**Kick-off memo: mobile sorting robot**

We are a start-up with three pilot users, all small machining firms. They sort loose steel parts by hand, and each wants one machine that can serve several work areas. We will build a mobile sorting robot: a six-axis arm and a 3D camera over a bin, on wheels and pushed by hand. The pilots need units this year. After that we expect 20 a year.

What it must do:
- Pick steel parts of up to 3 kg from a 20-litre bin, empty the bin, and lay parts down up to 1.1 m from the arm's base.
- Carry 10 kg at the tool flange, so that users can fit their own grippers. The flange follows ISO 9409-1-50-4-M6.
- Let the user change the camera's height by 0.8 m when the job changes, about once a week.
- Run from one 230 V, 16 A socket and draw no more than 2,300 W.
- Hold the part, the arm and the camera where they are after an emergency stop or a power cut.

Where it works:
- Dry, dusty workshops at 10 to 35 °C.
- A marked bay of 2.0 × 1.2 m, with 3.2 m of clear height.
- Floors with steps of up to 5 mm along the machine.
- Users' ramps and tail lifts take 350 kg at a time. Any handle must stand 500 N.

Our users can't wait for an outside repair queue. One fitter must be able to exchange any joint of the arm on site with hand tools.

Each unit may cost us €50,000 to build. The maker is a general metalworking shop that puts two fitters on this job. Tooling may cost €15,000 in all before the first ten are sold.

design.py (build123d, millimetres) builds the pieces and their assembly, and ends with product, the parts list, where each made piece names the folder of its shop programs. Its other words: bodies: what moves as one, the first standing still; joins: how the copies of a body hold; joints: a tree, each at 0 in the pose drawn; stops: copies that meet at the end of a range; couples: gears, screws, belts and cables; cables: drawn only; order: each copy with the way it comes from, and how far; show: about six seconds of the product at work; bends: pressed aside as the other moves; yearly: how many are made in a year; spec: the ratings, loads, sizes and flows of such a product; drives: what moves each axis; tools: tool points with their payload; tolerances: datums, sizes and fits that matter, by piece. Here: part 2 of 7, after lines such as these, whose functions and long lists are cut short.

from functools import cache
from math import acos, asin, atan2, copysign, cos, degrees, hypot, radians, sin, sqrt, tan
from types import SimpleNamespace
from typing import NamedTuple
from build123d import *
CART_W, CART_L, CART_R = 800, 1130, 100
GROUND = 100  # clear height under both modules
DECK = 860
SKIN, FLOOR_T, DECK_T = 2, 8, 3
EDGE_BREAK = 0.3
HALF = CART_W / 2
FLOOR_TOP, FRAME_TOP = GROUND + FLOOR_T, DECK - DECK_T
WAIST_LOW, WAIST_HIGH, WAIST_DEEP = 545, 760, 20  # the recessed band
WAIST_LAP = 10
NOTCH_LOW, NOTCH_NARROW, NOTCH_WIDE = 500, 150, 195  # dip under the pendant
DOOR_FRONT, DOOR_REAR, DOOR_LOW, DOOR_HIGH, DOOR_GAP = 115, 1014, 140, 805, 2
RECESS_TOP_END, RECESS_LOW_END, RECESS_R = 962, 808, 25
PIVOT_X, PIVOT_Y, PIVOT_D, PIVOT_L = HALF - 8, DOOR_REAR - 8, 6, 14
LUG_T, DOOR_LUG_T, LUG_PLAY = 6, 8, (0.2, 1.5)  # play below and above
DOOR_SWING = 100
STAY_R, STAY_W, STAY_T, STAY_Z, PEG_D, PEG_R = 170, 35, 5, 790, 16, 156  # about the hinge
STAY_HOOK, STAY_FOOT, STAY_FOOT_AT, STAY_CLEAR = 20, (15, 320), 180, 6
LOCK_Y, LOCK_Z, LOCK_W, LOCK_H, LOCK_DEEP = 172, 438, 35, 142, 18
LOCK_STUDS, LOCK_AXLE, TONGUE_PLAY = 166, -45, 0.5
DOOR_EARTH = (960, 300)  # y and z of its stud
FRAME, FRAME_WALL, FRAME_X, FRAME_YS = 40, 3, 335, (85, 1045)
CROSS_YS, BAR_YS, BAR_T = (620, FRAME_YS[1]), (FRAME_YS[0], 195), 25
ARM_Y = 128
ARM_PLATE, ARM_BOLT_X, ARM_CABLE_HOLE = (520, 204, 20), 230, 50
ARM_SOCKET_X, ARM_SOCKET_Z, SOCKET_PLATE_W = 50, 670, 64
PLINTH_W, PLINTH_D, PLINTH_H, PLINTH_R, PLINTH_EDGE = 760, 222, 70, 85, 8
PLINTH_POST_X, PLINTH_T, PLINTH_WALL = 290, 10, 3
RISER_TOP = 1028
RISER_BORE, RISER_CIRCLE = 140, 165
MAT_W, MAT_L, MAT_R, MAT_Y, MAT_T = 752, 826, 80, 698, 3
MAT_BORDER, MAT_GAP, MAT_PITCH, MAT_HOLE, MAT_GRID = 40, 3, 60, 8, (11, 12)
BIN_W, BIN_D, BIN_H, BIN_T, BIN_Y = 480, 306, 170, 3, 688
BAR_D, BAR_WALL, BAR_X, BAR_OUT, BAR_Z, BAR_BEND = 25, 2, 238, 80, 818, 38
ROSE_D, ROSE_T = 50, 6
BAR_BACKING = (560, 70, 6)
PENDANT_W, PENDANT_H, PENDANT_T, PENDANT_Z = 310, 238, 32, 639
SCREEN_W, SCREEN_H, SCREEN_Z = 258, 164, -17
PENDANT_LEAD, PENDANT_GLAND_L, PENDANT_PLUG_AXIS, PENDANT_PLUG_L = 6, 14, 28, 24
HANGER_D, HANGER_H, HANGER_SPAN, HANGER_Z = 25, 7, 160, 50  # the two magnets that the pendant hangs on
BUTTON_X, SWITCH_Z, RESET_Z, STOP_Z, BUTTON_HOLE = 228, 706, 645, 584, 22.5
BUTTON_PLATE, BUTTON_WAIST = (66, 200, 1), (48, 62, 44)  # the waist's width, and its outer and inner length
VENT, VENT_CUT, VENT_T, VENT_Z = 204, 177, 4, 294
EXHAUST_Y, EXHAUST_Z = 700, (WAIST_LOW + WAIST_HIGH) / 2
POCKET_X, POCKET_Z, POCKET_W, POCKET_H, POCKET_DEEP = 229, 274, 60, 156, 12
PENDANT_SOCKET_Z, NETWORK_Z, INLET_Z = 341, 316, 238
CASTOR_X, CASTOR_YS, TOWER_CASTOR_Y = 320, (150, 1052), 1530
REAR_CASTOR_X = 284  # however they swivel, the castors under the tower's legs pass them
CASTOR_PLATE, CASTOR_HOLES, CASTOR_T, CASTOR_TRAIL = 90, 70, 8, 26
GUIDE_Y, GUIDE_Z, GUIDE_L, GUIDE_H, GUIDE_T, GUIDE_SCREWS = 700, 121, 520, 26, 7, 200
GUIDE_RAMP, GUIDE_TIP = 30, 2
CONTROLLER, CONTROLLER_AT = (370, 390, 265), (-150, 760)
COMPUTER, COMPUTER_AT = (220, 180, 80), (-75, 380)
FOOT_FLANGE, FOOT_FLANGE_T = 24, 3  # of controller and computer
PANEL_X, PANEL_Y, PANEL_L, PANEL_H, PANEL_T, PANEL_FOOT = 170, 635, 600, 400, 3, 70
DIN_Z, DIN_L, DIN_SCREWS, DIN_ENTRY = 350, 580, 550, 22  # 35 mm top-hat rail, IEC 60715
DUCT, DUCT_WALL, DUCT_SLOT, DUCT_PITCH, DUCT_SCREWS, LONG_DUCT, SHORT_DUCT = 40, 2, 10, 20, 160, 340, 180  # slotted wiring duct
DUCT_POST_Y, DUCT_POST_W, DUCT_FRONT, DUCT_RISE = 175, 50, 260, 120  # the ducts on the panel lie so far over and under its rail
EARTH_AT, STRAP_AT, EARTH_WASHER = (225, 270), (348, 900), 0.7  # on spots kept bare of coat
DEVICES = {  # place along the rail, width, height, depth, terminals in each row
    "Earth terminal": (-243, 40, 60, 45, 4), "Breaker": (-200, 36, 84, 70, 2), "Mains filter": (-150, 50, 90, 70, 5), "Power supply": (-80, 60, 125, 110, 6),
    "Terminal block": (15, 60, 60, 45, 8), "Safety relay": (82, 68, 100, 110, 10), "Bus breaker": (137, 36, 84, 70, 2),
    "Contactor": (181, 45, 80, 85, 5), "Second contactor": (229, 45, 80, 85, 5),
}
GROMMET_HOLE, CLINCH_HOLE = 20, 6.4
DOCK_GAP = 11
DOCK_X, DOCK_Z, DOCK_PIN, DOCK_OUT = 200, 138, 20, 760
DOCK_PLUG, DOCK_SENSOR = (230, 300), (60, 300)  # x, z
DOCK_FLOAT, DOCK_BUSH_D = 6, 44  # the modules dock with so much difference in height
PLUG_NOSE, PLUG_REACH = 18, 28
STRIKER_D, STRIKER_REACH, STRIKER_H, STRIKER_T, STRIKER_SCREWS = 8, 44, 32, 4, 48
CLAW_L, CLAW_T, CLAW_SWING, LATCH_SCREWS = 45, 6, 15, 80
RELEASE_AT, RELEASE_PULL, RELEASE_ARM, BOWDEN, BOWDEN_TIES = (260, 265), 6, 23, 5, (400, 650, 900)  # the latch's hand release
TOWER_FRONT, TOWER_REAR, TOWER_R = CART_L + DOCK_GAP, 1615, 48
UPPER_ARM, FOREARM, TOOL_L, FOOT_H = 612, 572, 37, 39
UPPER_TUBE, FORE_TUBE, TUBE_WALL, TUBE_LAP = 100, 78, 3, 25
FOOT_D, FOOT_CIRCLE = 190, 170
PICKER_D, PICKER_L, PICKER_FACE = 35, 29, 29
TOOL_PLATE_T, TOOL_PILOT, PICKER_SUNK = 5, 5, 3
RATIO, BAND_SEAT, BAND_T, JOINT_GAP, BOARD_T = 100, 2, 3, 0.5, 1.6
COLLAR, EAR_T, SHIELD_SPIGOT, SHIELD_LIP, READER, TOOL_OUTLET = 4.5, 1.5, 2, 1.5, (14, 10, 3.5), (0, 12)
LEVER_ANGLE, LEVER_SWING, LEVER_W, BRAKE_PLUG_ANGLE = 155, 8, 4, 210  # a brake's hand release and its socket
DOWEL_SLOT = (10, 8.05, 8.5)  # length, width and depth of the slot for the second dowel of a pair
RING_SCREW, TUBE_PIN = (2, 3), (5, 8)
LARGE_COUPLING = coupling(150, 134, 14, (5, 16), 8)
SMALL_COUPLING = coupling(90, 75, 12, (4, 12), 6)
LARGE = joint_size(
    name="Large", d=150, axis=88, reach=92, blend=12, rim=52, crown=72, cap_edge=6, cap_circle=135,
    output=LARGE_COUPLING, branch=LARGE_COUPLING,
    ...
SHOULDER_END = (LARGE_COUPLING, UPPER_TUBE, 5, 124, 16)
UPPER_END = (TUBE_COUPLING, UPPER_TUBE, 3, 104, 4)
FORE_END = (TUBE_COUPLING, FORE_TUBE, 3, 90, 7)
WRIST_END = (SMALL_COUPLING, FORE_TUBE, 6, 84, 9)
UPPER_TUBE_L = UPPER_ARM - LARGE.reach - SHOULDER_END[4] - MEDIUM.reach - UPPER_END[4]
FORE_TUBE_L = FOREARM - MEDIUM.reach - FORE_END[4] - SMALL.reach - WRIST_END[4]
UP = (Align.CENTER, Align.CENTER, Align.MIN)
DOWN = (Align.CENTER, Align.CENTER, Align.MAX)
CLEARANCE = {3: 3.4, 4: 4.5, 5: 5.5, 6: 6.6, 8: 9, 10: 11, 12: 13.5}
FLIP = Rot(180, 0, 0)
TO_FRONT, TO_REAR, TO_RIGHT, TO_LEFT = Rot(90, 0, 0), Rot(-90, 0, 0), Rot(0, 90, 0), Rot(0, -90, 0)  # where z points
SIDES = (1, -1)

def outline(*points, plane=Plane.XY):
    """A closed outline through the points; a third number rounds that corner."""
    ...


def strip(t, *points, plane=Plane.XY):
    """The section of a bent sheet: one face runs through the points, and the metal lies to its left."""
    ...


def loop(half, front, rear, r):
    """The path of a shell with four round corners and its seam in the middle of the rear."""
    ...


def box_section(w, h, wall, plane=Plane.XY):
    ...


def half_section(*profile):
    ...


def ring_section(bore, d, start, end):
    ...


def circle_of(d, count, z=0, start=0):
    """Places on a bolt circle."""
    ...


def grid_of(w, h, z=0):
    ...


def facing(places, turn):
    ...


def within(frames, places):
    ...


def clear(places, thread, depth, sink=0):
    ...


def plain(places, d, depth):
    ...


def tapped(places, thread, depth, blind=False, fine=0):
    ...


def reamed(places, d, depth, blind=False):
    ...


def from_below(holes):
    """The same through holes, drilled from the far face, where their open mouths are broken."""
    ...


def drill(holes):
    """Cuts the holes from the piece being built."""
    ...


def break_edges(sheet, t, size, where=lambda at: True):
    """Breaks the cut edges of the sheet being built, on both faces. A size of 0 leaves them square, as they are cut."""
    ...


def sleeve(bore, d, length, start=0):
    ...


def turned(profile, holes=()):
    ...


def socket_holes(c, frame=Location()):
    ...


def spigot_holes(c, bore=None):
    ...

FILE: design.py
def brake_lever(j):
    """With the cap off, a finger presses it inward and so lifts the armature, without any power. The brake's springs push it back."""
    out, rise = (j.can_d - j.brake_d) / 2 - 4.5, j.board - j.brake - 11
    with BuildPart() as lever:
        arm = (-2, -2, 1.5), (2, -2, 1.5), (2, 1), (out, rise - 5), (out, rise), (out - 2, rise), (out - 2, rise - 3), (-2, 2)
        extrude(outline(*arm, plane=Plane.XZ), amount=LEVER_W / 2, both=True)
        Cylinder(1, LEVER_W + 5, rotation=(90, 0, 0))
        with Locations((out - 1, 0, rise)):
            Box(2, 12, 6, align=DOWN)
    return lever.part


def brake_disc(j):
    """It floats on the shaft's flats, so that the armature clamps it against the pressure plate."""
    with BuildPart() as disc:
        with Locations((0, 0, j.brake + EAR_T + 0.1)):
            Cylinder(j.brake_d / 2 - 4, 2, align=UP)
        with Locations((0, 0, j.hub_start + 0.4)):
            Cylinder(j.bearing[0] / 2 + 2.5, j.encoder - 4 - j.hub_start - 0.8, align=UP)
        with BuildSketch():
            Circle(j.bearing[0] / 2 - 0.48)
            Rectangle(j.flats + 0.06, j.journal, mode=Mode.INTERSECT)
        extrude(amount=j.shaft_end, mode=Mode.SUBTRACT)
    return disc.part


def motor_ring_screw(j):
    """It bears on one of the shaft's flats."""
    return Pos(-j.flats / 2 - RING_SCREW[1], 0, j.encoder - 1.4) * TO_LEFT


def output_ring_screw(j):
    return Pos(-j.ring_hub / 2, 0, j.encoder + 5.5) * TO_LEFT


def ring_thread(screw):
    return tapped([screw * Pos(0, 0, 0.5)], RING_SCREW[0], RING_SCREW[1] + 0.7)


def motor_encoder_ring(j):
    bore, hub, z = j.bearing[0] - 2, j.bearing[0] + 4, j.encoder
    inner, outer = j.tracks[0] + 2, j.tracks[1]
    profile = [(bore, z - 4), (hub, z - 4), (hub, z), (outer, z), (outer, z + 4), (inner, z + 4), (inner, z + 1), (bore, z + 1)]
    return turned(profile, ring_thread(motor_ring_screw(j)))


def output_encoder_ring(j):
    """Its hub rests on the inner ring of the tube's bearing."""
    bore, nose, d, z = j.tube_seat + 0.01, j.tube_seat + 1.4, j.tracks[0], j.encoder
    profile = [(bore, z + 1), (nose, z + 1), (nose, z + 1.5), (d, z + 1.5), (d, z + 4), (j.ring_hub, z + 4), (j.ring_hub, z + 7.4), (bore, z + 7.4)]
    return turned(profile, ring_thread(output_ring_screw(j)))


def lead_sleeve(j):
    return sleeve(j.outlet - 1, j.outlet - 0.1, 7, -7)


def encoder_reader():
    with BuildPart() as head:
        Box(*READER, align=DOWN)
    return head.part


def reader_place(j):
    return Pos(-j.ring_hub / 2 - 0.5 - READER[0] / 2, 0, j.board)


def o_ring(j):
    """Its cord of 2 is squeezed 15% between the groove and the housing's bore."""
    with BuildPart() as ring:
        Torus(j.gear_d / 2 - 0.83, 1)
    return ring.part


def standoff(length, stud):
    """It clamps an ear of the brake to the end shield; its stud ends short of the motor can."""
    with BuildPart() as post:
        with BuildSketch():
            RegularPolygon(2.75, 6, major_radius=False)
        extrude(amount=length)
        Cylinder(1.5, stud, align=DOWN)
        drill(tapped([Pos(0, 0, length)], 3, 7))
    return post.part


# ---------------------------------------------------------------- arm: foot, tubes, tool flange
def tube_end_profile(c, tube, collar, neck, shoulder):
    lap, bore, ring = tube - 2 * TUBE_WALL - 0.3, tube - 2 * TUBE_WALL - 7, spigot_bore(c)
    inside = [(ring, -c.depth), (ring, -1), (bore, (abs(ring - bore)) / 2 - 1), (bore, shoulder + TUBE_LAP)][::-1]
    return [
        *inside, (c.socket - 0.05, -c.depth, 0.5), (c.socket - 0.05, 0), (c.d, 0), (c.d, collar, 1), (neck, collar),
        (tube + 1, shoulder), (lap, shoulder), (lap, shoulder + TUBE_LAP, 1),
    ]


def spigot_bore(c):
    return c.socket - 4.5 * c.screw[0]


def tube_pin(tube, z):
    """Where a cross pin clocks a tube to its end: on the link's left side"""
    return Rot(0, 0, 180 * (tube == FORE_TUBE)) * Pos(tube / 2, 0, z) * TO_RIGHT


def tube_holes(tube, length):
    return plain([tube_pin(tube, z) for z in (TUBE_LAP / 2, length - TUBE_LAP / 2)], TUBE_PIN[0], TUBE_WALL + 0.5)


def tube_end_holes(end):
    c, tube, *_, shoulder = end
    return spigot_holes(c, spigot_bore(c)) + plain([tube_pin(tube, shoulder + TUBE_LAP / 2) * Pos(0, 0, -TUBE_WALL)], TUBE_PIN[0], 4)


def tube_end(end):
    return turned(tube_end_profile(*end), tube_end_holes(end))


def link_tube(d, length):
    with BuildPart() as tube:
        revolve(ring_section(d - 2 * TUBE_WALL, d, 0, length), Axis.Z)
        drill(tube_holes(d, length))
    return tube.part


def make_shoulder_tube_end():
    return tube_end(SHOULDER_END)


def make_upper_tube_end():
    return tube_end(UPPER_END)


def make_forearm_tube_end():
    return tube_end(FORE_END)


def make_wrist_tube_end():
    return tube_end(WRIST_END)


def make_upper_arm_tube():
    return link_tube(UPPER_TUBE, UPPER_TUBE_L)


def make_forearm_tube():
    return link_tube(FORE_TUBE, FORE_TUBE_L)


FOOT_SEAT, FOOT_NOTCH = 10, 18
FOOT_SCREWS = circle_of(FOOT_CIRCLE, 4, FOOT_SEAT, 45)
FOOT_PINS, FOOT_FLOOR, FOOT_ROOM = circle_of(FOOT_CIRCLE, 2), 6, 124
FOOT_SOCKET = FOOT_H - LARGE_COUPLING.depth - 0.5
FOOT_PROFILE = [
    (0, FOOT_FLOOR), (0, 0), (FOOT_D, 0, 0.5), (FOOT_D, 14), (LARGE.d, 23), (LARGE.d, FOOT_H - LARGE_COUPLING.depth),
    (LARGE_COUPLING.seat, FOOT_H - LARGE_COUPLING.depth), (LARGE_COUPLING.seat, FOOT_H), (LARGE_COUPLING.socket, FOOT_H, 0.5),
    (LARGE_COUPLING.socket, FOOT_SOCKET), (FOOT_ROOM, FOOT_SOCKET), (FOOT_ROOM, FOOT_FLOOR),
]
FOOT_HOLES = (
    clear(FOOT_SCREWS, 8, FOOT_SEAT) + reamed([FOOT_PINS[0] * FLIP], 8.03, DOWEL_SLOT[2], blind=True) + tapped([FLIP], 20, FOOT_FLOOR, fine=1.5)
    + socket_holes(LARGE_COUPLING, Pos(0, 0, FOOT_H))
)


def dowel_slot(place):
    """The seat of a pair's second dowel. It points at the first, so that their pitch doesn't matter."""
    with BuildSketch(Plane(place)) as slot:
        SlotOverall(*DOWEL_SLOT[:2])
    return slot.sketch


def make_arm_foot():
    with BuildPart() as foot:
        revolve(half_section(*FOOT_PROFILE), Axis.Z)
        with BuildSketch(Plane.XY.offset(FOOT_SEAT)):
            with PolarLocations(FOOT_CIRCLE / 2 + 10, 4, 45):
                SlotCenterToCenter(20, FOOT_NOTCH)
        extrude(amount=FOOT_H, mode=Mode.SUBTRACT)
        extrude(dowel_slot(FOOT_PINS[1]), amount=DOWEL_SLOT[2], mode=Mode.SUBTRACT)
        drill(FOOT_HOLES)
    return foot.part


RISER_H = RISER_TOP - DECK - ARM_PLATE[2]
RISER_PROFILE = [(RISER_BORE, RISER_H), (RISER_BORE, 0), (FOOT_D, 0, 1), (FOOT_D, RISER_H, 0.5)]
RISER_SCREWS, RISER_PINS = facing(circle_of(RISER_CIRCLE, 6), FLIP), circle_of(RISER_CIRCLE, 2, 0, 90)
RISER_HOLES = (
    tapped(RISER_SCREWS, 8, 18, blind=True) + tapped(circle_of(FOOT_CIRCLE, 4, RISER_H, 45), 8, 18, blind=True)
    + reamed(circle_of(FOOT_CIRCLE, 2, RISER_H), 7.98, 12, blind=True) + reamed([RISER_PINS[0] * FLIP], 8.03, DOWEL_SLOT[2], blind=True)
)


def make_riser():
    with BuildPart() as riser:
        revolve(half_section(*RISER_PROFILE), Axis.Z)
        extrude(dowel_slot(RISER_PINS[1]), amount=DOWEL_SLOT[2], mode=Mode.SUBTRACT)
        drill(RISER_HOLES)
    return riser.part


# Tool flange to ISO 9409-1-50-4-M6.
TOOL_FLOOR, TOOL_RECESS, TOOL_ROOM = -21, 6 - TOOL_L, 62
TOOL_PROFILE = [
    (0, TOOL_FLOOR), (0, TOOL_RECESS), (31.5, TOOL_RECESS), (31.5, -TOOL_L, 0.5), (63, -TOOL_L, 1), (63, -24), (SMALL_COUPLING.seat, -23, 1),
    (SMALL_COUPLING.seat, 0), (SMALL_COUPLING.socket, 0, 0.5), (SMALL_COUPLING.socket, -SMALL_COUPLING.depth - 0.5),
    (TOOL_ROOM, -SMALL_COUPLING.depth - 0.5), (TOOL_ROOM, TOOL_FLOOR),
]
TOOL_SOCKET = Rot(0, 0, 180) * Pos(SMALL_COUPLING.seat / 2, 0, -17) * TO_RIGHT
TOOL_SCREWS, TOOL_PIN = facing(circle_of(50, 4, -TOOL_L, 45), FLIP), Pos(25, 0, -TOOL_L) * FLIP
TOOL_BOARD_D, TOOL_BOARD_SCREWS, TOOL_SPACER = 58, circle_of(49, 3, 0, 90), 1.5
TOOL_BUS_AT, TOOL_IO_AT = (16, 2), (-21, 0)  # the board's two sockets
TOOL_HOLES = (
    tapped(TOOL_SCREWS, 6, 9, blind=True) + reamed([TOOL_PIN], 6.02, 6, blind=True) + socket_holes(SMALL_COUPLING)
    + tapped([TOOL_SOCKET], 8, 13, fine=1) + tapped(within([Pos(0, 0, TOOL_FLOOR)], TOOL_BOARD_SCREWS), 3, 6, blind=True)
)
PLATE_FACE = -TOOL_L - TOOL_PLATE_T
PICKER_BACK, PICKER_SCREW = PLATE_FACE + PICKER_SUNK, Pos(0, 0, TOOL_PILOT - TOOL_L)
TOOL_PLATE_PROFILE = [
    (0, TOOL_PILOT - TOOL_L), (0, PICKER_BACK), (PICKER_D + 0.1, PICKER_BACK), (PICKER_D + 0.1, PLATE_FACE, 0.3), (63, PLATE_FACE, 0.5),
    (63, -TOOL_L, 0.5), (31.46, -TOOL_L), (31.46, TOOL_PILOT - TOOL_L, 0.5),
]
UNDER_PLATE = Pos(0, 0, TOOL_PLATE_T)
TOOL_PLATE_HOLES = (
    clear(facing(TOOL_SCREWS, UNDER_PLATE), 6, TOOL_PLATE_T) + reamed([TOOL_PIN * UNDER_PLATE], 5.98, TOOL_PLATE_T)
    + clear([PICKER_SCREW], 5, TOOL_PILOT + TOOL_PLATE_T - PICKER_SUNK, 2.24 * 5)
)
PICKER_THREADS = tapped([Pos(0, 0, 0)], 5, 7)
TOOL_PLUG_AXIS, TOOL_PLUG_L = 14, 16  # of its angled outlet


def make_tool_flange():
    return turned(TOOL_PROFILE, TOOL_HOLES)


def make_tool_board():
    """Gives the tool 24 V at 0.6 A, two switched outputs and four inputs."""
    with BuildPart() as board:
        with BuildSketch():
            Circle(TOOL_BOARD_D / 2)
            with Locations(*TOOL_BOARD_SCREWS):
                Circle(1.6, mode=Mode.SUBTRACT)
        extrude(amount=BOARD_T)
    return board.part


def make_tool_plate():
    """Carries the magnet, and mates with ISO 9409-1-50-4-M6."""
    return turned(TOOL_PLATE_PROFILE, TOOL_PLATE_HOLES)


def picking_magnet():
    """A permanent magnet holds the part, through any stop or loss of power; current in its coil lets go."""
    return turned([(0, 0), (PICKER_D, 0, 0.5), (PICKER_D, 8 - PICKER_L), (PICKER_FACE, -PICKER_L), (0, -PICKER_L)], PICKER_THREADS)


def tool_socket():
    return turned([(0, -9), (8, -9), (8, 0), (10, 0), (10, 3), (8, 3), (8, 8), (5, 8), (5, 3), (0, 3)])


def angled_plug(thread, axis, length):
    """Its coupling nut goes over a socket's thread, and its lead leaves along x at that height."""
    with BuildPart() as plug:
        revolve(half_section((thread, 3), (thread + 3, 3), (thread + 3, axis + thread / 2 + 2, 1.5), (0, axis + thread / 2 + 2), (0, 8), (thread, 8)), Axis.Z)
        with Locations(Pos(0, 0, axis) * TO_RIGHT):
            Cylinder(thread / 2, length, align=UP)
    return plug.part


ARM_LEAD, ARM_PLUG_TOP, GLAND_THREAD = 13, 80, 8  # the sheathed lead from the foot into the cabinet


def arm_gland():
    """Grips the lead's sheath under the foot."""
    with BuildPart() as gland:
        with BuildSketch():
            RegularPolygon(12, 6, major_radius=False)
        extrude(amount=6)
        revolve(half_section((0, -GLAND_THREAD), (20, -GLAND_THREAD, 0.8), (20, 9), (24, 9), (24, 26, 4), (0, 26)), Axis.Z)
        Cylinder(ARM_LEAD / 2, 60, mode=Mode.SUBTRACT)
    return gland.part


def arm_socket():
    return turned([(0, -30), (31, -30), (31, -14), (32, -14), (32, 0), (42, 0), (42, 4, 1), (32, 4), (32, 22, 0.5), (0, 22)])


def arm_plug():
    """It passes through the riser, the arm plate and the deck."""
    return turned([(32, 10), (40, 10, 1), (40, 36, 1), (36, 36), (36, 66), (22, ARM_PLUG_TOP), (0, ARM_PLUG_TOP), (0, 22), (32, 22)])


# ---------------------------------------------------------------- cart: welded cabinet
FRONT, SIDE = Plane.XZ, Plane.YZ  # a sketch on FRONT is extruded toward -y, one on SIDE toward +x
WAIST_HALF = HALF - WAIST_DEEP
JAMB, REAR_JAMB = DOOR_FRONT - DOOR_GAP, DOOR_REAR + 3
NOTCH = [(-NOTCH_WIDE, WAIST_LOW), (-NOTCH_NARROW, NOTCH_LOW), (NOTCH_NARROW, NOTCH_LOW), (NOTCH_WIDE, WAIST_LOW)]


def on_front(x, z, y=0):
    return Pos(x, y, z) * TO_FRONT


def on_rear(x, z, y):
    return Pos(x, y, z) * TO_REAR


def on_side(side, x, y, z):
    """A place whose z points out of that side."""
    return Pos(side * x, y, z) * (TO_RIGHT if side > 0 else TO_LEFT)


def front_wrap(inset, rear):
    """The path round the cart's front, `inset` within its skin."""
    half, r = HALF - inset, CART_R - inset
    return (-half, rear), (-half, inset, r), (half, inset, r), (half, rear)


def unit_feet(size, at, z):
    return within([Pos(*at, z)], grid_of(size[0] - 40, size[1] + FOOT_FLANGE))


def castor_bolts(places, z):
    return within(places, facing(grid_of(CASTOR_HOLES, CASTOR_HOLES, z), FLIP))


CART_CASTORS = [Pos(side * x, y, 0) * Rot(0, 0, -90) for x, y in zip((CASTOR_X, REAR_CASTOR_X), CASTOR_YS) for side in SIDES]
LATCH, LATCH_FEET = Pos(0, TOWER_FRONT - STRIKER_REACH - CLAW_L, FLOOR_TOP), circle_of(LATCH_SCREWS, 2)
PANEL_FEET = [Pos(PANEL_X + PANEL_FOOT - 15, PANEL_Y + k * (PANEL_L / 2 - 25), FLOOR_TOP) for k in SIDES]
EARTH_POINTS = [Pos(*EARTH_AT, FLOOR_TOP)] + [Pos(side * STRAP_AT[0], STRAP_AT[1], FLOOR_TOP) * Rot(0, 0, 180) for side in SIDES]
BOWDEN_HOLDERS, RELEASE = [Pos(RELEASE_AT[0], y, FLOOR_TOP) for y in BOWDEN_TIES], Pos(*RELEASE_AT, DECK)
ACROSS, ABOVE, BELOW, AHEAD, BEHIND = Vector(1, 0, 0), Vector(0, 0, 1), Vector(0, 0, -1), Vector(0, -1, 0), Vector(0, 1, 0)
DIN_FACE = PANEL_X + PANEL_T


class Run(NamedTuple):
    """A straight row of wiring ducts: where its base starts, the way it runs, the way its lids face, and the length of each duct."""
    start: Vector
    way: Vector
    lid: Vector
    lengths: tuple = (LONG_DUCT,)

    @property
    def places(self):
        middles = [sum(self.lengths[:k]) + length / 2 for k, length in enumerate(self.lengths)]
        return [Location(Plane(self.start + self.way * middle, x_dir=self.way, z_dir=self.lid)) for middle in middles]

    @property
    def screws(self):
        return within(self.places, [Pos(side * DUCT_SCREWS / 2, 0, 0) for side in SIDES])


# Mains and earth have ducts of their own; 48 V, 24 V and the signals share the others
FLOOR_RUN = Run(Vector(PANEL_X - DUCT / 2 - 2, DUCT_FRONT, FLOOR_TOP), BEHIND, ABOVE, (LONG_DUCT, LONG_DUCT))
MAINS_RISER = Run(Vector(DIN_FACE, DUCT_POST_Y, 260), ABOVE, ACROSS, (LONG_DUCT, SHORT_DUCT))
SIGNAL_RISER = Run(Vector(PANEL_X, DUCT_POST_Y, 220), ABOVE, -ACROSS, (LONG_DUCT, SHORT_DUCT))
LOWER_MAINS = Run(Vector(DIN_FACE, DUCT_FRONT, DIN_Z - DUCT_RISE), BEHIND, ACROSS)
UPPER_MAINS = Run(Vector(DIN_FACE, 340, DIN_Z + DUCT_RISE), BEHIND, ACROSS, (SHORT_DUCT,))
BACK_MAINS = Run(Vector(PANEL_X, DUCT_FRONT, DIN_Z - DUCT_RISE / 2), BEHIND, -ACROSS)
LOWER_SIGNAL = Run(Vector(DIN_FACE, 620, DIN_Z - DUCT_RISE), BEHIND, ACROSS)
UPPER_SIGNAL = Run(Vector(DIN_FACE, 560, DIN_Z + DUCT_RISE), BEHIND, ACROSS)
POST_RUNS, PANEL_RUNS = (MAINS_RISER, SIGNAL_RISER), (LOWER_MAINS, UPPER_MAINS, BACK_MAINS, LOWER_SIGNAL, UPPER_SIGNAL)
RUNS = (FLOOR_RUN, *POST_RUNS, *PANEL_RUNS)
CART_FLOOR_HOLES = from_below(
    tapped(unit_feet(CONTROLLER, CONTROLLER_AT, FLOOR_TOP), 6, FLOOR_T)
    + tapped(unit_feet(COMPUTER, COMPUTER_AT, FLOOR_TOP), 6, FLOOR_T) + tapped(PANEL_FEET + EARTH_POINTS, 6, FLOOR_T)
    + tapped(within([LATCH], LATCH_FEET), 6, FLOOR_T) + tapped(FLOOR_RUN.screws, 4, FLOOR_T) + tapped(BOWDEN_HOLDERS, 5, FLOOR_T)
) + tapped(castor_bolts(CART_CASTORS, GROUND), 8, FLOOR_T)


def make_cart_floor(edge_break=EDGE_BREAK):
    with BuildPart() as floor:
        with BuildSketch(Plane.XY.offset(GROUND)):
            with Locations((0, CART_L / 2)):
                RectangleRounded(CART_W - 2 * SKIN, CART_L - 2 * SKIN, CART_R - SKIN)
        extrude(amount=FLOOR_T)
        drill(CART_FLOOR_HOLES)
        break_edges(floor, FLOOR_T, edge_break)
    return floor.part


def box_tube(w, h, wall, length, holes=()):
    with BuildPart() as tube:
        extrude(box_section(w, h, wall), amount=length)
        if holes:
            drill(holes)
    return tube.part


UPRIGHT_L, LONG_RAIL_L, CROSS_L = FRAME_TOP - FRAME - FLOOR_TOP, FRAME_YS[1] - FRAME_YS[0] + FRAME, 2 * FRAME_X - FRAME


def make_frame_upright():
    return box_tube(FRAME, FRAME, FRAME_WALL, UPRIGHT_L)


def make_frame_side():
    return box_tube(FRAME, FRAME, FRAME_WALL, LONG_RAIL_L)


def make_frame_cross_tube():
    return box_tube(FRAME, FRAME, FRAME_WALL, CROSS_L)


ARM_BAR_HOLES = tapped([Pos(side * ARM_BOLT_X, 0, BAR_T / 2) for side in SIDES], 10, BAR_T)
ARM_BOLTS = [Pos(side * ARM_BOLT_X, y, 0) for y in BAR_YS for side in SIDES]
PLINTH_POSTS = [Pos(side * PLINTH_POST_X, sum(BAR_YS) / 2, DECK) for side in SIDES]


def make_arm_bar():
    with BuildPart() as bar:
        Box(CROSS_L, FRAME, BAR_T)
        drill(ARM_BAR_HOLES)
    return bar.part


def make_deck(edge_break=EDGE_BREAK):
    with BuildPart() as deck:
        with BuildSketch(Plane.XY.offset(FRAME_TOP)):
            with Locations((0, CART_L / 2)):
                RectangleRounded(CART_W, CART_L, CART_R)
            with Locations((0, ARM_Y)):
                Circle(ARM_CABLE_HOLE / 2, mode=Mode.SUBTRACT)
            with Locations(*ARM_BOLTS):
                Circle(6.5, mode=Mode.SUBTRACT)
        extrude(amount=DECK_T)
        drill(plain(PLINTH_POSTS, 8, DECK_T) + plain([RELEASE], 12.5, DECK_T))
        break_edges(deck, DECK_T, edge_break)
    return deck.part


BAR_UNDER = FRAME_TOP - BAR_T
ARM_SOCKET = Pos(ARM_SOCKET_X, ARM_Y, ARM_SOCKET_Z) * TO_LEFT
DUCT_POST_HOLES = tapped([screw for run in POST_RUNS for screw in run.screws], 4, PANEL_T)


def make_socket_plate():
    """Hangs from both arm bars and holds the arm's socket, whose plug is undone through the left door"""
    front, rear, low = ARM_Y - SOCKET_PLATE_W / 2, ARM_Y + SOCKET_PLATE_W / 2, ARM_SOCKET_Z - SOCKET_PLATE_W / 2
    head = (BAR_YS[1] + FRAME / 2, BAR_UNDER), (BAR_YS[0] - FRAME / 2, BAR_UNDER)
    with BuildPart() as plate:
        shape = outline(*head, (front, BAR_UNDER - 80), (front, low, 10), (rear, low, 10), (rear, BAR_UNDER - 80), plane=SIDE.offset(ARM_SOCKET_X))
        extrude(shape, amount=PANEL_T, dir=ACROSS)
        drill(plain([ARM_SOCKET], 32.5, PANEL_T))
    return plate.part


def make_duct_post():
    """A flat bar from the floor to an arm bar, with the mains duct on one face and the signal duct on the other"""
    with BuildPart() as post:
        with Locations((PANEL_X + PANEL_T / 2, DUCT_POST_Y, FLOOR_TOP)):
            Box(PANEL_T, DUCT_POST_W, BAR_UNDER - FLOOR_TOP, align=UP)
        drill(DUCT_POST_HOLES)
    return post.part


GUIDE_PLACES = [Pos(0, k * GUIDE_SCREWS, 0) for k in (-1, 0, 1)]
GUIDE_HOLES = plain([on_side(side, HALF, GUIDE_Y + p.position.Y, GUIDE_Z) for side in SIDES for p in GUIDE_PLACES], 5.5, SKIN)


def make_front_skin(edge_break=EDGE_BREAK):
    """The lower skin, with the sills under both doors."""
    with BuildPart() as skin:
        extrude(strip(SKIN, *front_wrap(0, REAR_JAMB), plane=Plane.XY.offset(GROUND)), amount=WAIST_LOW - GROUND)
        with Locations((0, JAMB, DOOR_LOW - DOOR_GAP)):
            Box(CART_W + 2, CART_L, DECK, align=(Align.CENTER, Align.MIN, Align.MIN), mode=Mode.SUBTRACT)
        with BuildSketch(FRONT):
            Polygon(*NOTCH, align=None)
            with Locations((0, VENT_Z)):
                RectangleRounded(VENT_CUT, VENT_CUT, 1)
            with Locations((POCKET_X, POCKET_Z)):
                RectangleRounded(POCKET_W, POCKET_H, SKIN / 2)
        extrude(amount=-SKIN, mode=Mode.SUBTRACT)
        drill(GUIDE_HOLES)
        break_edges(skin, SKIN, edge_break)
    return skin.part


BAR_SCREWS = [on_rear(side * BAR_X, BAR_Z, SKIN) for side in SIDES]


def make_top_band(edge_break=EDGE_BREAK):
    """With the lintels over both doors."""
    with BuildPart() as skin:
        extrude(strip(SKIN, *front_wrap(0, REAR_JAMB), plane=Plane.XY.offset(WAIST_HIGH)), amount=FRAME_TOP - WAIST_HIGH)
        with Locations((0, JAMB, DOOR_HIGH + DOOR_GAP)):
            Box(CART_W + 2, CART_L, DECK, align=(Align.CENTER, Align.MIN, Align.MAX), mode=Mode.SUBTRACT)
        drill(clear(BAR_SCREWS, 8, SKIN))
        break_edges(skin, SKIN, edge_break)
    return skin.part


def make_push_bar_backing():
    """Spreads the bar's pull over the top band, and into the deck."""
    w, h, t = BAR_BACKING
    with BuildPart() as plate:
        with Locations((0, SKIN, FRAME_TOP)):
            Box(w, t, h, align=(Align.CENTER, Align.MIN, Align.MAX))
        drill(plain(facing(BAR_SCREWS, Pos(0, 0, t)), 10, t))
    return plate.part


def make_rear_skin(edge_break=EDGE_BREAK):
    path = (HALF, REAR_JAMB), (HALF, CART_L, CART_R), (-HALF, CART_L, CART_R), (-HALF, REAR_JAMB)
    with BuildPart() as skin:
        extrude(strip(SKIN, *path, plane=Plane.XY.offset(GROUND)), amount=FRAME_TOP - GROUND)
        with BuildSketch(Plane(on_rear(0, DOCK_Z, CART_L))):  # for the striker
            RectangleRounded(STRIKER_D + 8, STRIKER_H + STRIKER_D + 2 * DOCK_FLOAT + 2, 4)
        extrude(amount=-SKIN, mode=Mode.SUBTRACT)
        drill(
            plain([on_rear(side * DOCK_X, DOCK_Z, CART_L) for side in SIDES], DOCK_BUSH_D + 0.3, SKIN)
            + plain([on_rear(*DOCK_PLUG, CART_L)], 50.5, SKIN) + plain([on_rear(*DOCK_SENSOR, CART_L)], 12.5, SKIN)
        )
        break_edges(skin, SKIN, edge_break)
    return skin.part


PENDANT = on_front(0, PENDANT_Z, WAIST_DEEP)
PENDANT_GLAND, HANGERS = on_front(0, PENDANT_T - 7, -PENDANT_H / 2), [Pos(side * HANGER_SPAN / 2, HANGER_Z, 0) for side in SIDES]

def make_waist_band(edge_break=EDGE_BREAK):
    with BuildPart() as skin:
        low = NOTCH_LOW - WAIST_LAP
        extrude(strip(SKIN, *front_wrap(WAIST_DEEP, JAMB), plane=Plane.XY.offset(low)), amount=WAIST_HIGH + WAIST_LAP - low)
        buttons = [on_front(BUTTON_X, z, WAIST_DEEP) for z in (SWITCH_Z, RESET_Z, STOP_Z)]
        drill(plain(buttons, BUTTON_HOLE, SKIN) + plain(within([PENDANT], HANGERS), CLINCH_HOLE, SKIN))
        break_edges(skin, SKIN, edge_break)
    return skin.part


def make_button_plate(edge_break=EDGE_BREAK):
    with BuildPart() as plate:
        with BuildSketch():
            RectangleRounded(*BUTTON_PLATE[:2], 6)
            (w, outer, inner), edge = BUTTON_WAIST, BUTTON_PLATE[0] / 2
            with PolarLocations(0, 2):
                Polygon((edge, -outer / 2), (edge, outer / 2), (w / 2, inner / 2), (w / 2, -inner / 2), align=None, mode=Mode.SUBTRACT)
            with GridLocations(1, SWITCH_Z - RESET_Z, 1, 3):
                Circle(BUTTON_HOLE / 2, mode=Mode.SUBTRACT)
        extrude(amount=BUTTON_PLATE[2])
        break_edges(plate, BUTTON_PLATE[2], edge_break)
    return plate.part


def ledge_plan(z):
    return strip(WAIST_DEEP - SKIN, *front_wrap(SKIN, JAMB), plane=Plane.XY.offset(z))


def make_upper_ledge():
    with BuildPart() as ledge:
        extrude(ledge_plan(WAIST_HIGH), amount=SKIN)
    return ledge.part


def make_lower_ledge():
    radii = (2 * SKIN, SKIN, SKIN, 2 * SKIN)
    path = (HALF, WAIST_LOW), *[(*corner, r) for corner, r in zip(NOTCH[::-1], radii)], (-HALF, WAIST_LOW)
    with BuildPart() as ledge:
        extrude(strip(SKIN, *path, plane=FRONT), amount=-JAMB)
        extrude(ledge_plan(GROUND), amount=DECK, mode=Mode.INTERSECT)
    return ledge.part


def make_pocket_wall():
    return box_tube(POCKET_W + 2 * SKIN, POCKET_H + 2 * SKIN, SKIN, POCKET_DEEP)


def make_pocket_back():
    with BuildPart() as plate:
        with BuildSketch():
            RectangleRounded(POCKET_W + 4 * SKIN, POCKET_H + 4 * SKIN, 5)
            with Locations((0, PENDANT_SOCKET_Z - POCKET_Z)):
                Circle(12.5 / 2, mode=Mode.SUBTRACT)
            with Locations((0, NETWORK_Z - POCKET_Z)):
                Circle(BUTTON_HOLE / 2, mode=Mode.SUBTRACT)
            with Locations((0, INLET_Z - POCKET_Z)):
                Circle(32.5 / 2, mode=Mode.SUBTRACT)
        extrude(amount=-SKIN)
    return plate.part


# ---------------------------------------------------------------- cart: doors
RECESS = (DOOR_FRONT, WAIST_HIGH), (RECESS_TOP_END + 14, WAIST_HIGH, RECESS_R), (RECESS_LOW_END, WAIST_LOW, RECESS_R), (DOOR_FRONT, WAIST_LOW)
STOP_ANGLE, STOP_WALL, STOP_L = 25, 3, 180


def make_door_leaf(edge_break=EDGE_BREAK):
    """The flat pieces of a door run from x = 0 to their thickness, and serve both sides."""
    with BuildPart() as leaf:
        with BuildSketch(SIDE):
            with Locations((DOOR_FRONT, DOOR_LOW)):
                Rectangle(DOOR_REAR - DOOR_FRONT, DOOR_HIGH - DOOR_LOW, align=Align.MIN)
            add(outline(*RECESS), mode=Mode.SUBTRACT)
            with Locations((LOCK_Y, LOCK_Z)):
                RectangleRounded(LOCK_W + 0.6, LOCK_H + 0.6, 2, mode=Mode.SUBTRACT)
                with GridLocations(1, LOCK_STUDS, 1, 2):
                    Circle(2, mode=Mode.SUBTRACT)
            with Locations(DOOR_EARTH):
                Circle(2, mode=Mode.SUBTRACT)
        extrude(amount=SKIN)
        break_edges(leaf, SKIN, edge_break)
    return leaf.part


def make_recess_rim():
    with BuildPart() as rim:
        extrude(strip(SKIN, *RECESS, plane=SIDE), amount=WAIST_DEEP - SKIN)
    return rim.part


def recess_panel(vented, edge_break):
    top, low = WAIST_HIGH + WAIST_LAP, WAIST_LOW - WAIST_LAP
    with BuildPart() as panel:
        with BuildSketch(SIDE):
            add(outline((DOOR_FRONT, top), (DOOR_FRONT, low), (RECESS_LOW_END + 6, low, RECESS_R), (RECESS_TOP_END + 34, top, RECESS_R)))
            if vented:
                with Locations((EXHAUST_Y, EXHAUST_Z)):
                    RectangleRounded(VENT_CUT, VENT_CUT, 1, mode=Mode.SUBTRACT)
        extrude(amount=SKIN)
        break_edges(panel, SKIN, edge_break)
    return panel.part


def make_right_recess_panel(edge_break=EDGE_BREAK):
    return recess_panel(False, edge_break)


def make_left_recess_panel(edge_break=EDGE_BREAK):
    return recess_panel(True, edge_break)


LUG_BACK = HALF - SKIN - PIVOT_X
DOOR_LUG_HOLES = reamed([Pos(0, 0, DOOR_LUG_T)], PIVOT_D + 0.1, DOOR_LUG_T)
FRAME_LUG_HOLES = reamed([Pos(0, 0, LUG_T)], PIVOT_D, LUG_T)


def hinge_lug(t, holes):
    with BuildPart() as lug:
        extrude(outline((LUG_BACK, -7), (LUG_BACK, 7), (-7, 7, 6), (-7, -7, 6)), amount=t)
        drill(holes)
    return lug.part


def make_door_lug():
    return hinge_lug(DOOR_LUG_T, DOOR_LUG_HOLES)


def make_frame_lug():
    return hinge_lug(LUG_T, FRAME_LUG_HOLES)


def make_door_stop():
    with BuildPart() as stop:
        leg, t = STOP_ANGLE, STOP_WALL
        extrude(outline((0, 0), (leg, 0), (leg, t), (t, t), (t, leg), (0, leg)), amount=STOP_L / 2, both=True)
    return stop.part


PEG_ANGLE = degrees(asin((PIVOT_X - FRAME_X) / PEG_R))  # from the shut door


def make_door_stay():
    """A quadrant about the hinge, welded to the door. Its hook meets a peg under the frame before the leaf reaches the jamb."""
    inner, outer = STAY_R, STAY_R + STAY_W
    hook = Rot(0, 0, -90 - PEG_ANGLE - DOOR_SWING)  # x runs outward through the peg, as the open door sees it
    with BuildPart() as stay:
        with BuildSketch():
            Circle(outer)
            Circle(inner, mode=Mode.SUBTRACT)
            with Locations(hook * Pos(PEG_R - PEG_D / 2, -PEG_D / 2)):
                Rectangle(inner - PEG_R + PEG_D, STAY_HOOK, align=(Align.MIN, Align.MAX))
            with Locations(hook * Pos(0, -PEG_D / 2 - STAY_HOOK)):
                Rectangle(outer, outer, align=(Align.MIN, Align.MAX), mode=Mode.SUBTRACT)
            with Locations((0, CART_L - SKIN - STAY_CLEAR - PIVOT_Y)):  # with the door shut, its corner clears the rear skin
                Rectangle(3 * outer, outer, align=(Align.CENTER, Align.MIN), mode=Mode.SUBTRACT)
            with Locations((LUG_BACK, 0)):
                Rectangle(outer, 3 * outer, align=(Align.MIN, Align.CENTER), mode=Mode.SUBTRACT)
            with Locations((LUG_BACK, -STAY_FOOT_AT)):  # its foot stiffens the leaf as far as the hinge
                Rectangle(*STAY_FOOT, align=(Align.MAX, Align.CENTER))
        extrude(amount=STAY_T / 2, both=True)
    return stay.part


PEG_L = FRAME_TOP - FRAME - STAY_Z + STAY_T


def make_stay_peg():
    with BuildPart() as peg:
        Cylinder(PEG_D / 2, PEG_L, align=UP)
    return peg.part


def clinch_stud():
    return turned([(0, 0), (4, 0), (4, 10, 0.45), (0, 10)])


def lock_body():
    """A flush lever lock; z points out of the door, whose inner face is z = 0, and y up."""
    with BuildPart() as body:
        with BuildSketch():
            RectangleRounded(LOCK_W, LOCK_H, 2)
        extrude(amount=SKIN + 1)
        Box(LOCK_W, LOCK_H, LOCK_DEEP, align=DOWN)
        with BuildSketch():
            RectangleRounded(LOCK_W + 6, LOCK_STUDS + 14, 5)
            with GridLocations(1, LOCK_STUDS, 1, 2):
                Circle(CLEARANCE[4] / 2, mode=Mode.SUBTRACT)
        extrude(amount=-2)
        with BuildSketch(Plane.XY.offset(SKIN + 1)):  # the lever, lying in its tray
            RectangleRounded(LOCK_W - 8, LOCK_H - 10, 3)
            RectangleRounded(LOCK_W - 10, LOCK_H - 12, 2, mode=Mode.SUBTRACT)
        extrude(amount=-2, mode=Mode.SUBTRACT)
        drill(plain([Pos(0, LOCK_AXLE, -LOCK_DEEP) * FLIP], 10.1, 14))
    return body.part


def lock_tongue():
    """Its origin is on the axle; it reaches along x, behind the skin."""
    reach, back = LOCK_Y - JAMB + 10, -LOCK_DEEP - 0.2
    with BuildPart() as tongue:
        crank = strip(3, (reach, -TONGUE_PLAY), (50, -TONGUE_PLAY, 5), (50, back, 2), (-10, back), plane=FRONT)
        extrude(crank, amount=9, both=True)
        with Locations((0, 0, back)):
            Cylinder(5, 13, align=UP)
    return tongue.part


# ---------------------------------------------------------------- cart: plinth, mat, bin, push bar
ARM_PLATE_HOLES = (
    clear([Pos(0, -ARM_Y, ARM_PLATE[2]) * p for p in ARM_BOLTS], 10, ARM_PLATE[2]) + clear(RISER_SCREWS, 8, ARM_PLATE[2], 2.24 * 8)
    + reamed(within([Pos(0, 0, ARM_PLATE[2])], RISER_PINS), 7.98, ARM_PLATE[2])
)
PLINTH_POST_HOLES = tapped([FLIP], 6, 12, blind=True)
PLINTH_POST_D = 16


def make_arm_plate():
    with BuildPart() as plate:
        with BuildSketch():
            RectangleRounded(*ARM_PLATE[:2], 20)
            Circle(ARM_CABLE_HOLE / 2, mode=Mode.SUBTRACT)
        extrude(amount=ARM_PLATE[2])
        drill(ARM_PLATE_HOLES)
    return plate.part


def make_plinth_skirt():
    with BuildPart() as skirt:
        extrude(strip(PLINTH_WALL, *loop(PLINTH_W / 2, -PLINTH_D / 2, PLINTH_D / 2, PLINTH_R)), amount=PLINTH_H - PLINTH_T)
    return skirt.part


def make_plinth_top():
    with BuildPart() as top:
        with BuildSketch():
            RectangleRounded(PLINTH_W, PLINTH_D, PLINTH_R)
            Circle(FOOT_D / 2 + 1, mode=Mode.SUBTRACT)
        extrude(amount=-PLINTH_T)
        fillet(top.faces().sort_by(Axis.Z)[-1].outer_wire().edges(), PLINTH_EDGE)
    return top.part


def make_plinth_post():
    with BuildPart() as post:
        Cylinder(PLINTH_POST_D / 2, PLINTH_H - PLINTH_T, align=UP)
        drill(PLINTH_POST_HOLES)
    return post.part


def make_mat_border():
    with BuildPart() as border:
        with BuildSketch():
            RectangleRounded(MAT_W, MAT_L, MAT_R)
            RectangleRounded(MAT_W - 2 * MAT_BORDER, MAT_L - 2 * MAT_BORDER, MAT_R - MAT_BORDER, mode=Mode.SUBTRACT)
        extrude(amount=MAT_T)
    return border.part


def make_mat():
    inset = MAT_BORDER + MAT_GAP
    with BuildPart() as mat:
        with BuildSketch():
            RectangleRounded(MAT_W - 2 * inset, MAT_L - 2 * inset, MAT_R - inset)
            with GridLocations(MAT_PITCH, MAT_PITCH, *MAT_GRID):
                Circle(MAT_HOLE / 2, mode=Mode.SUBTRACT)
        extrude(amount=MAT_T)
    return mat.part


BIN_PATH = (-BIN_D / 2, BIN_H), (-BIN_D / 2, 0, 2 * BIN_T), (BIN_D / 2, 0, 2 * BIN_T), (BIN_D / 2, BIN_H)


def make_bin_trough(edge_break=EDGE_BREAK):
    with BuildPart() as trough:
        extrude(strip(BIN_T, *BIN_PATH, plane=SIDE), amount=BIN_W / 2 - BIN_T, both=True)
        break_edges(trough, BIN_T, edge_break)
    return trough.part


def make_bin_end(edge_break=EDGE_BREAK):
    with BuildPart() as end:
        extrude(outline(*BIN_PATH, plane=SIDE), amount=BIN_T / 2, both=True)
        break_edges(end, BIN_T, edge_break)
    return end.part


def make_push_bar():
    with BuildPart() as bar:
        with BuildLine() as path:
            FilletPolyline((-BAR_X, -ROSE_T), (-BAR_X, -BAR_OUT), (BAR_X, -BAR_OUT), (BAR_X, -ROSE_T), radius=BAR_BEND)
        with BuildSketch(FRONT.offset(ROSE_T)):
            with Locations((-BAR_X, 0)):
                Circle(BAR_D / 2)
                Circle(BAR_D / 2 - BAR_WALL, mode=Mode.SUBTRACT)
        sweep(path=path.line)
    return bar.part


ROSE_PROFILE = [(0, 0), (ROSE_D, 0), (ROSE_D, ROSE_T, 2), (BAR_D - 2 * BAR_WALL - 0.4, ROSE_T), (BAR_D - 2 * BAR_WALL - 0.4, 16, 1), (0, 16)]
ROSE_HOLES = tapped([FLIP], 8, 16)


def make_push_bar_rose():
    return turned(ROSE_PROFILE, ROSE_HOLES)


GUIDE_SINKS = clear(within([Pos(0, 0, GUIDE_T)], GUIDE_PLACES), 5, GUIDE_T, 2.24 * 5 + 1)


def make_dock_guide():
    """Wears against the tower's leg; both ends are ramps."""
    end = (GUIDE_L / 2, 0), (GUIDE_L / 2, GUIDE_TIP), (GUIDE_L / 2 - GUIDE_RAMP, GUIDE_T)
    with BuildPart() as guide:
        extrude(outline(*end, *[(-y, z) for y, z in end[::-1]], plane=SIDE), amount=GUIDE_H / 2, both=True)
        drill(GUIDE_SINKS)
    return guide.part


DOCK_SLOT, DOCK_BUSH_FACE, DOCK_BUSH_L, DOCK_LEAD_IN = DOCK_PIN + 0.6, DOCK_GAP - 5, 18, 1
DOCK_BUSH_PROFILE = [
    (0, DOCK_BUSH_FACE), (0, -DOCK_BUSH_L), (DOCK_BUSH_D, -DOCK_BUSH_L, 1), (DOCK_BUSH_D, 0), (DOCK_BUSH_D + 10, 0), (DOCK_BUSH_D + 10, DOCK_BUSH_FACE, 0.5)
]
DOCK_PIN_PROFILE = [(0, -12), (8, -12, 0.8), (8, -2), (6.2, -2), (6.2, 0), (30, 0), (30, 5, 0.5), (DOCK_PIN, 5), (DOCK_PIN, 28), (12, 40), (0, 40)]
DOCK_PIN_HOLES = plain([Pos(DOCK_PIN / 2, 0, 16) * TO_RIGHT], 6, DOCK_PIN)  # for a tommy bar


def make_dock_bush():
    """Its upright slot locates the pin sideways and leaves the height to the levelling castors; its face stops the pin's collar."""
    with BuildPart() as bush:
        revolve(half_section(*DOCK_BUSH_PROFILE), Axis.Z)
        with BuildSketch():
            SlotCenterToCenter(2 * DOCK_FLOAT, DOCK_SLOT, rotation=90)
        extrude(amount=DOCK_BUSH_L, both=True, mode=Mode.SUBTRACT)
        chamfer(bush.faces().sort_by(Axis.Z)[-1].inner_wires()[0].edges(), DOCK_LEAD_IN)
    return bush.part


def make_dock_pin():
    return turned(DOCK_PIN_PROFILE, DOCK_PIN_HOLES)


# ---------------------------------------------------------------- cart: electrics
DIN_PLACES = [on_side(1, DIN_FACE, PANEL_Y + k * DIN_SCREWS / 2, DIN_Z) for k in SIDES]
PANEL_HOLES = tapped([screw for run in PANEL_RUNS for screw in run.screws], 4, PANEL_T)


def make_electrical_panel():
    path = (PANEL_X, FLOOR_TOP + PANEL_H), (PANEL_X, FLOOR_TOP, 2 * PANEL_T), (PANEL_X + PANEL_FOOT, FLOOR_TOP)
    with BuildPart() as panel:
        extrude(strip(PANEL_T, *path, plane=FRONT.offset(-PANEL_Y)), amount=PANEL_L / 2, both=True)
        drill(plain(DIN_PLACES, CLINCH_HOLE, PANEL_T) + plain(within([Pos(0, 0, PANEL_T)], PANEL_FEET), 7.5, PANEL_T) + PANEL_HOLES)
    return panel.part


def wiring_duct(length):
    """It runs along x, with a row of holes in its base; the wires leave between the fingers of its sides."""
    with BuildPart() as duct:
        Box(length, DUCT, DUCT, align=UP)
        with Locations((0, 0, DUCT_WALL)):
            Box(length, DUCT - 2 * DUCT_WALL, DUCT, align=UP, mode=Mode.SUBTRACT)
        with GridLocations(DUCT_PITCH, 1, length // DUCT_PITCH, 1):
            Cylinder(CLEARANCE[4] / 2, DUCT_WALL, align=UP, mode=Mode.SUBTRACT)
            with Locations((0, 0, 2 * DUCT_WALL)):
                Box(DUCT_SLOT, DUCT, DUCT, align=UP, mode=Mode.SUBTRACT)
    return duct.part


def duct_lid(length):
    """It clips over the fingers' tips."""
    half, top = DUCT / 2, DUCT + 1
    with BuildPart() as lid:
        extrude(strip(1, (-half, top - 5), (-half, DUCT), (half, DUCT), (half, top - 5), plane=SIDE), amount=length / 2, both=True)
    return lid.part


def din_rail():
    """It runs along y and stands on x = 0."""
    with BuildPart() as rail:
        half = [(0, 13.5), (6.5, 13.5), (6.5, 17.5), (7.5, 17.5), (7.5, 12.5), (1, 12.5)]
        extrude(outline(*half, *[(x, -z) for x, z in half[::-1]], plane=FRONT), amount=DIN_L / 2, both=True)
        drill(clear([on_side(1, 1, k * DIN_SCREWS / 2, 0) for k in SIDES], 5, 1))
    return rail.part


def rail_device(name):
    """A housing that clips over the rail's lips. The wires go in at its top and bottom, and their screws lie above and below its face."""
    _, w, h, deep, ways = DEVICES[name]
    side = (3, -h / 2), (0.7 * deep, -h / 2), (0.7 * deep, -22), (deep, -22), (deep, 22), (0.7 * deep, 22), (0.7 * deep, h / 2), (3, h / 2)
    clip = (3, 15), (6.5, 15), (6.5, 17.5), (7.5, 17.5), (7.5, -17.5), (6.5, -17.5), (6.5, -15), (3, -15)
    with BuildPart() as device:
        extrude(outline(*side, *clip, plane=FRONT), amount=w / 2, both=True)
        with Locations(*[on_side(1, 0.7 * deep, 0, k * (h / 4 + 11)) for k in SIDES]):
            with GridLocations(1, w / ways, 1, ways):
                Cylinder(2.5, 4, align=DOWN, mode=Mode.SUBTRACT)
        with Locations(*[(DIN_ENTRY, 0, k * h / 2) for k in SIDES]):
            with GridLocations(1, w / ways, 1, ways):
                Cylinder(2.6, 8, mode=Mode.SUBTRACT)
    return device.part


def floor_unit(size):
    """A cased unit with cooling slots, six sockets on its right side and two foot flanges."""
    w, length, h = size
    with BuildPart() as case:
        Box(w, length, h, align=UP)
        fillet(case.edges().filter_by(Axis.Y).group_by(Axis.Z)[-1], 6)
        Box(w, length + 2 * FOOT_FLANGE, FOOT_FLANGE_T, align=UP)
        with Locations((0, 0, h)):
            with GridLocations(w / 10, 1, 8, 1):
                Box(w / 30, 0.7 * length, 4, align=DOWN, mode=Mode.SUBTRACT)
        with Locations(on_side(1, w / 2, 0, h / 2)):
            with GridLocations(1, length / 6, 1, 6):
                Cylinder(9, 6, align=UP)
        drill(clear(unit_feet(size, (0, 0), FOOT_FLANGE_T), 6, FOOT_FLANGE_T))
    return case.part


def earth_lug(thread):
    with BuildPart() as lug:
        with BuildSketch():
            Circle(thread)
            with Locations((0, -10)):
                Rectangle(6, 20)
            Circle(thread / 2 + 0.2, mode=Mode.SUBTRACT)
        extrude(amount=1)
        with Locations((0, -16, 0)):
            Box(6, 8, 5, align=UP)
    return lug.part


def pendant_magnet():
    return turned([(5.5, 0), (HANGER_D, 0), (HANGER_D, HANGER_H, 0.8), (11.2, HANGER_H), (5.5, HANGER_H - 2.85)])


def pendant_case():
    """z points at the operator, y up. Two steel-lined pockets in its back sit on the magnets; it is pulled off them to teach."""
    w, h = PENDANT_W / 2, PENDANT_H / 2
    face = (-w, -h, 22), (w, -h, 22), (w, h - 32, 14), (w - 66, h, 30), (66 - w, h, 30), (-w, h - 32, 14)
    with BuildPart() as case:
        extrude(outline(*face), amount=PENDANT_T)
        fillet(case.faces().sort_by(Axis.Z)[-1].edges(), 6)
        with Locations((0, SCREEN_Z, PENDANT_T)):
            Box(SCREEN_W + 3, SCREEN_H + 3, 4, align=DOWN, mode=Mode.SUBTRACT)
        drill(plain(facing(HANGERS, FLIP), HANGER_D + 0.4, HANGER_H))
        with Locations(PENDANT_GLAND * Pos(0, 0, -8)):  # the gland that grips its lead
            Cone(6.5, 5, PENDANT_GLAND_L + 8, align=UP)
    return case.part


def pendant_socket():
    return turned([(0, -18), (11, -18), (11, -14), (12, -14), (12, 0), (16, 0), (16, 3, 0.5), (12, 3), (12, 8, 0.5), (0, 8)])


def pendant_screen():
    with BuildPart() as glass:
        with Locations((0, SCREEN_Z, PENDANT_T - 3)):
            Box(SCREEN_W, SCREEN_H, 2, align=UP)
    return glass.part


def screen_bed():
    with BuildPart() as bed:
        with BuildSketch(Plane.XY.offset(PENDANT_T - 4)):
            with Locations((0, SCREEN_Z)):
                Rectangle(SCREEN_W + 3, SCREEN_H + 3)
                Rectangle(SCREEN_W - 16, SCREEN_H - 16, mode=Mode.SUBTRACT)
        extrude(amount=1)
    return bed.part


def mushroom(d, start):
    return turned([(0, start), (16, start), (16, start + 5), (d, start + 7), (d, start + 15, 3), (0.5 * d, start + 17), (0, start + 17)])


def push_cap(d, start):
    return turned([(0, start), (d, start), (d, start + 3, 1), (0, start + 3)])


def panel_unit(thread, bezel, high, length):
    """A bezel with a threaded neck, and the contacts behind it."""
    return turned([(0, -length), (thread - 1, -length), (thread - 1, -14), (thread, -14), (thread, 0), (bezel, 0), (bezel, high, 1), (0, high)])


def switch_knob():
    with BuildPart() as knob:
        with Locations((0, 0, 6)):
            Cone(24, 22, 8, align=UP)
        with BuildSketch(Plane.XY.offset(14)):
            SlotOverall(44, 12, rotation=90)
        extrude(amount=24, taper=3)
    return knob.part


def network_socket():
    with BuildPart() as socket:
        add(panel_unit(22, 26, 4, 30))
        with BuildSketch():
            RectangleRounded(26, 26, 4)
        extrude(amount=4)
        with Locations((0, 0, 4)):
            Box(12, 9, 14, align=DOWN, mode=Mode.SUBTRACT)
    return socket.part


def mains_inlet():
    with BuildPart() as inlet:
        add(panel_unit(32, 44, 4, 36))
        with BuildSketch():
            RectangleRounded(48, 62, 5)
        extrude(amount=4)
        revolve(half_section((28, 4), (40, 4), (37, 24, 1), (28, 24)), Axis.Z)
        with Locations((0, 0, 4)):
            with PolarLocations(8, 3, 90):
                Cylinder(2, 14, align=UP)
    return inlet.part


def dock_socket():
    return turned([(0, -30), (49, -30), (49, -14), (50, -14), (50, 0), (60, 0), (60, 3, 1), (32 + 2 * DOCK_FLOAT, 3), (32 + 2 * DOCK_FLOAT, -26), (0, -26)])


def dock_socket_insert():
    """It floats on springs in the socket, and its funnel finds the plug's nose. The contacts wipe 10, with 2 to spare."""
    floor, bore = DOCK_GAP - PLUG_REACH - 2, PLUG_NOSE + 0.2
    return turned([(0, -26), (32, -26), (32, 2), (30, 2), (bore, floor + 12), (bore, floor), (0, floor)])


def dock_plug():
    with BuildPart() as plug:
        add(panel_unit(32, 40, 4, 30))
        revolve(half_section((0, 0), (PLUG_NOSE, 0), (PLUG_NOSE, PLUG_REACH, 1.5), (0, PLUG_REACH)), Axis.Z)
    return plug.part


CLAW_Z = DOCK_Z - FLOOR_TOP
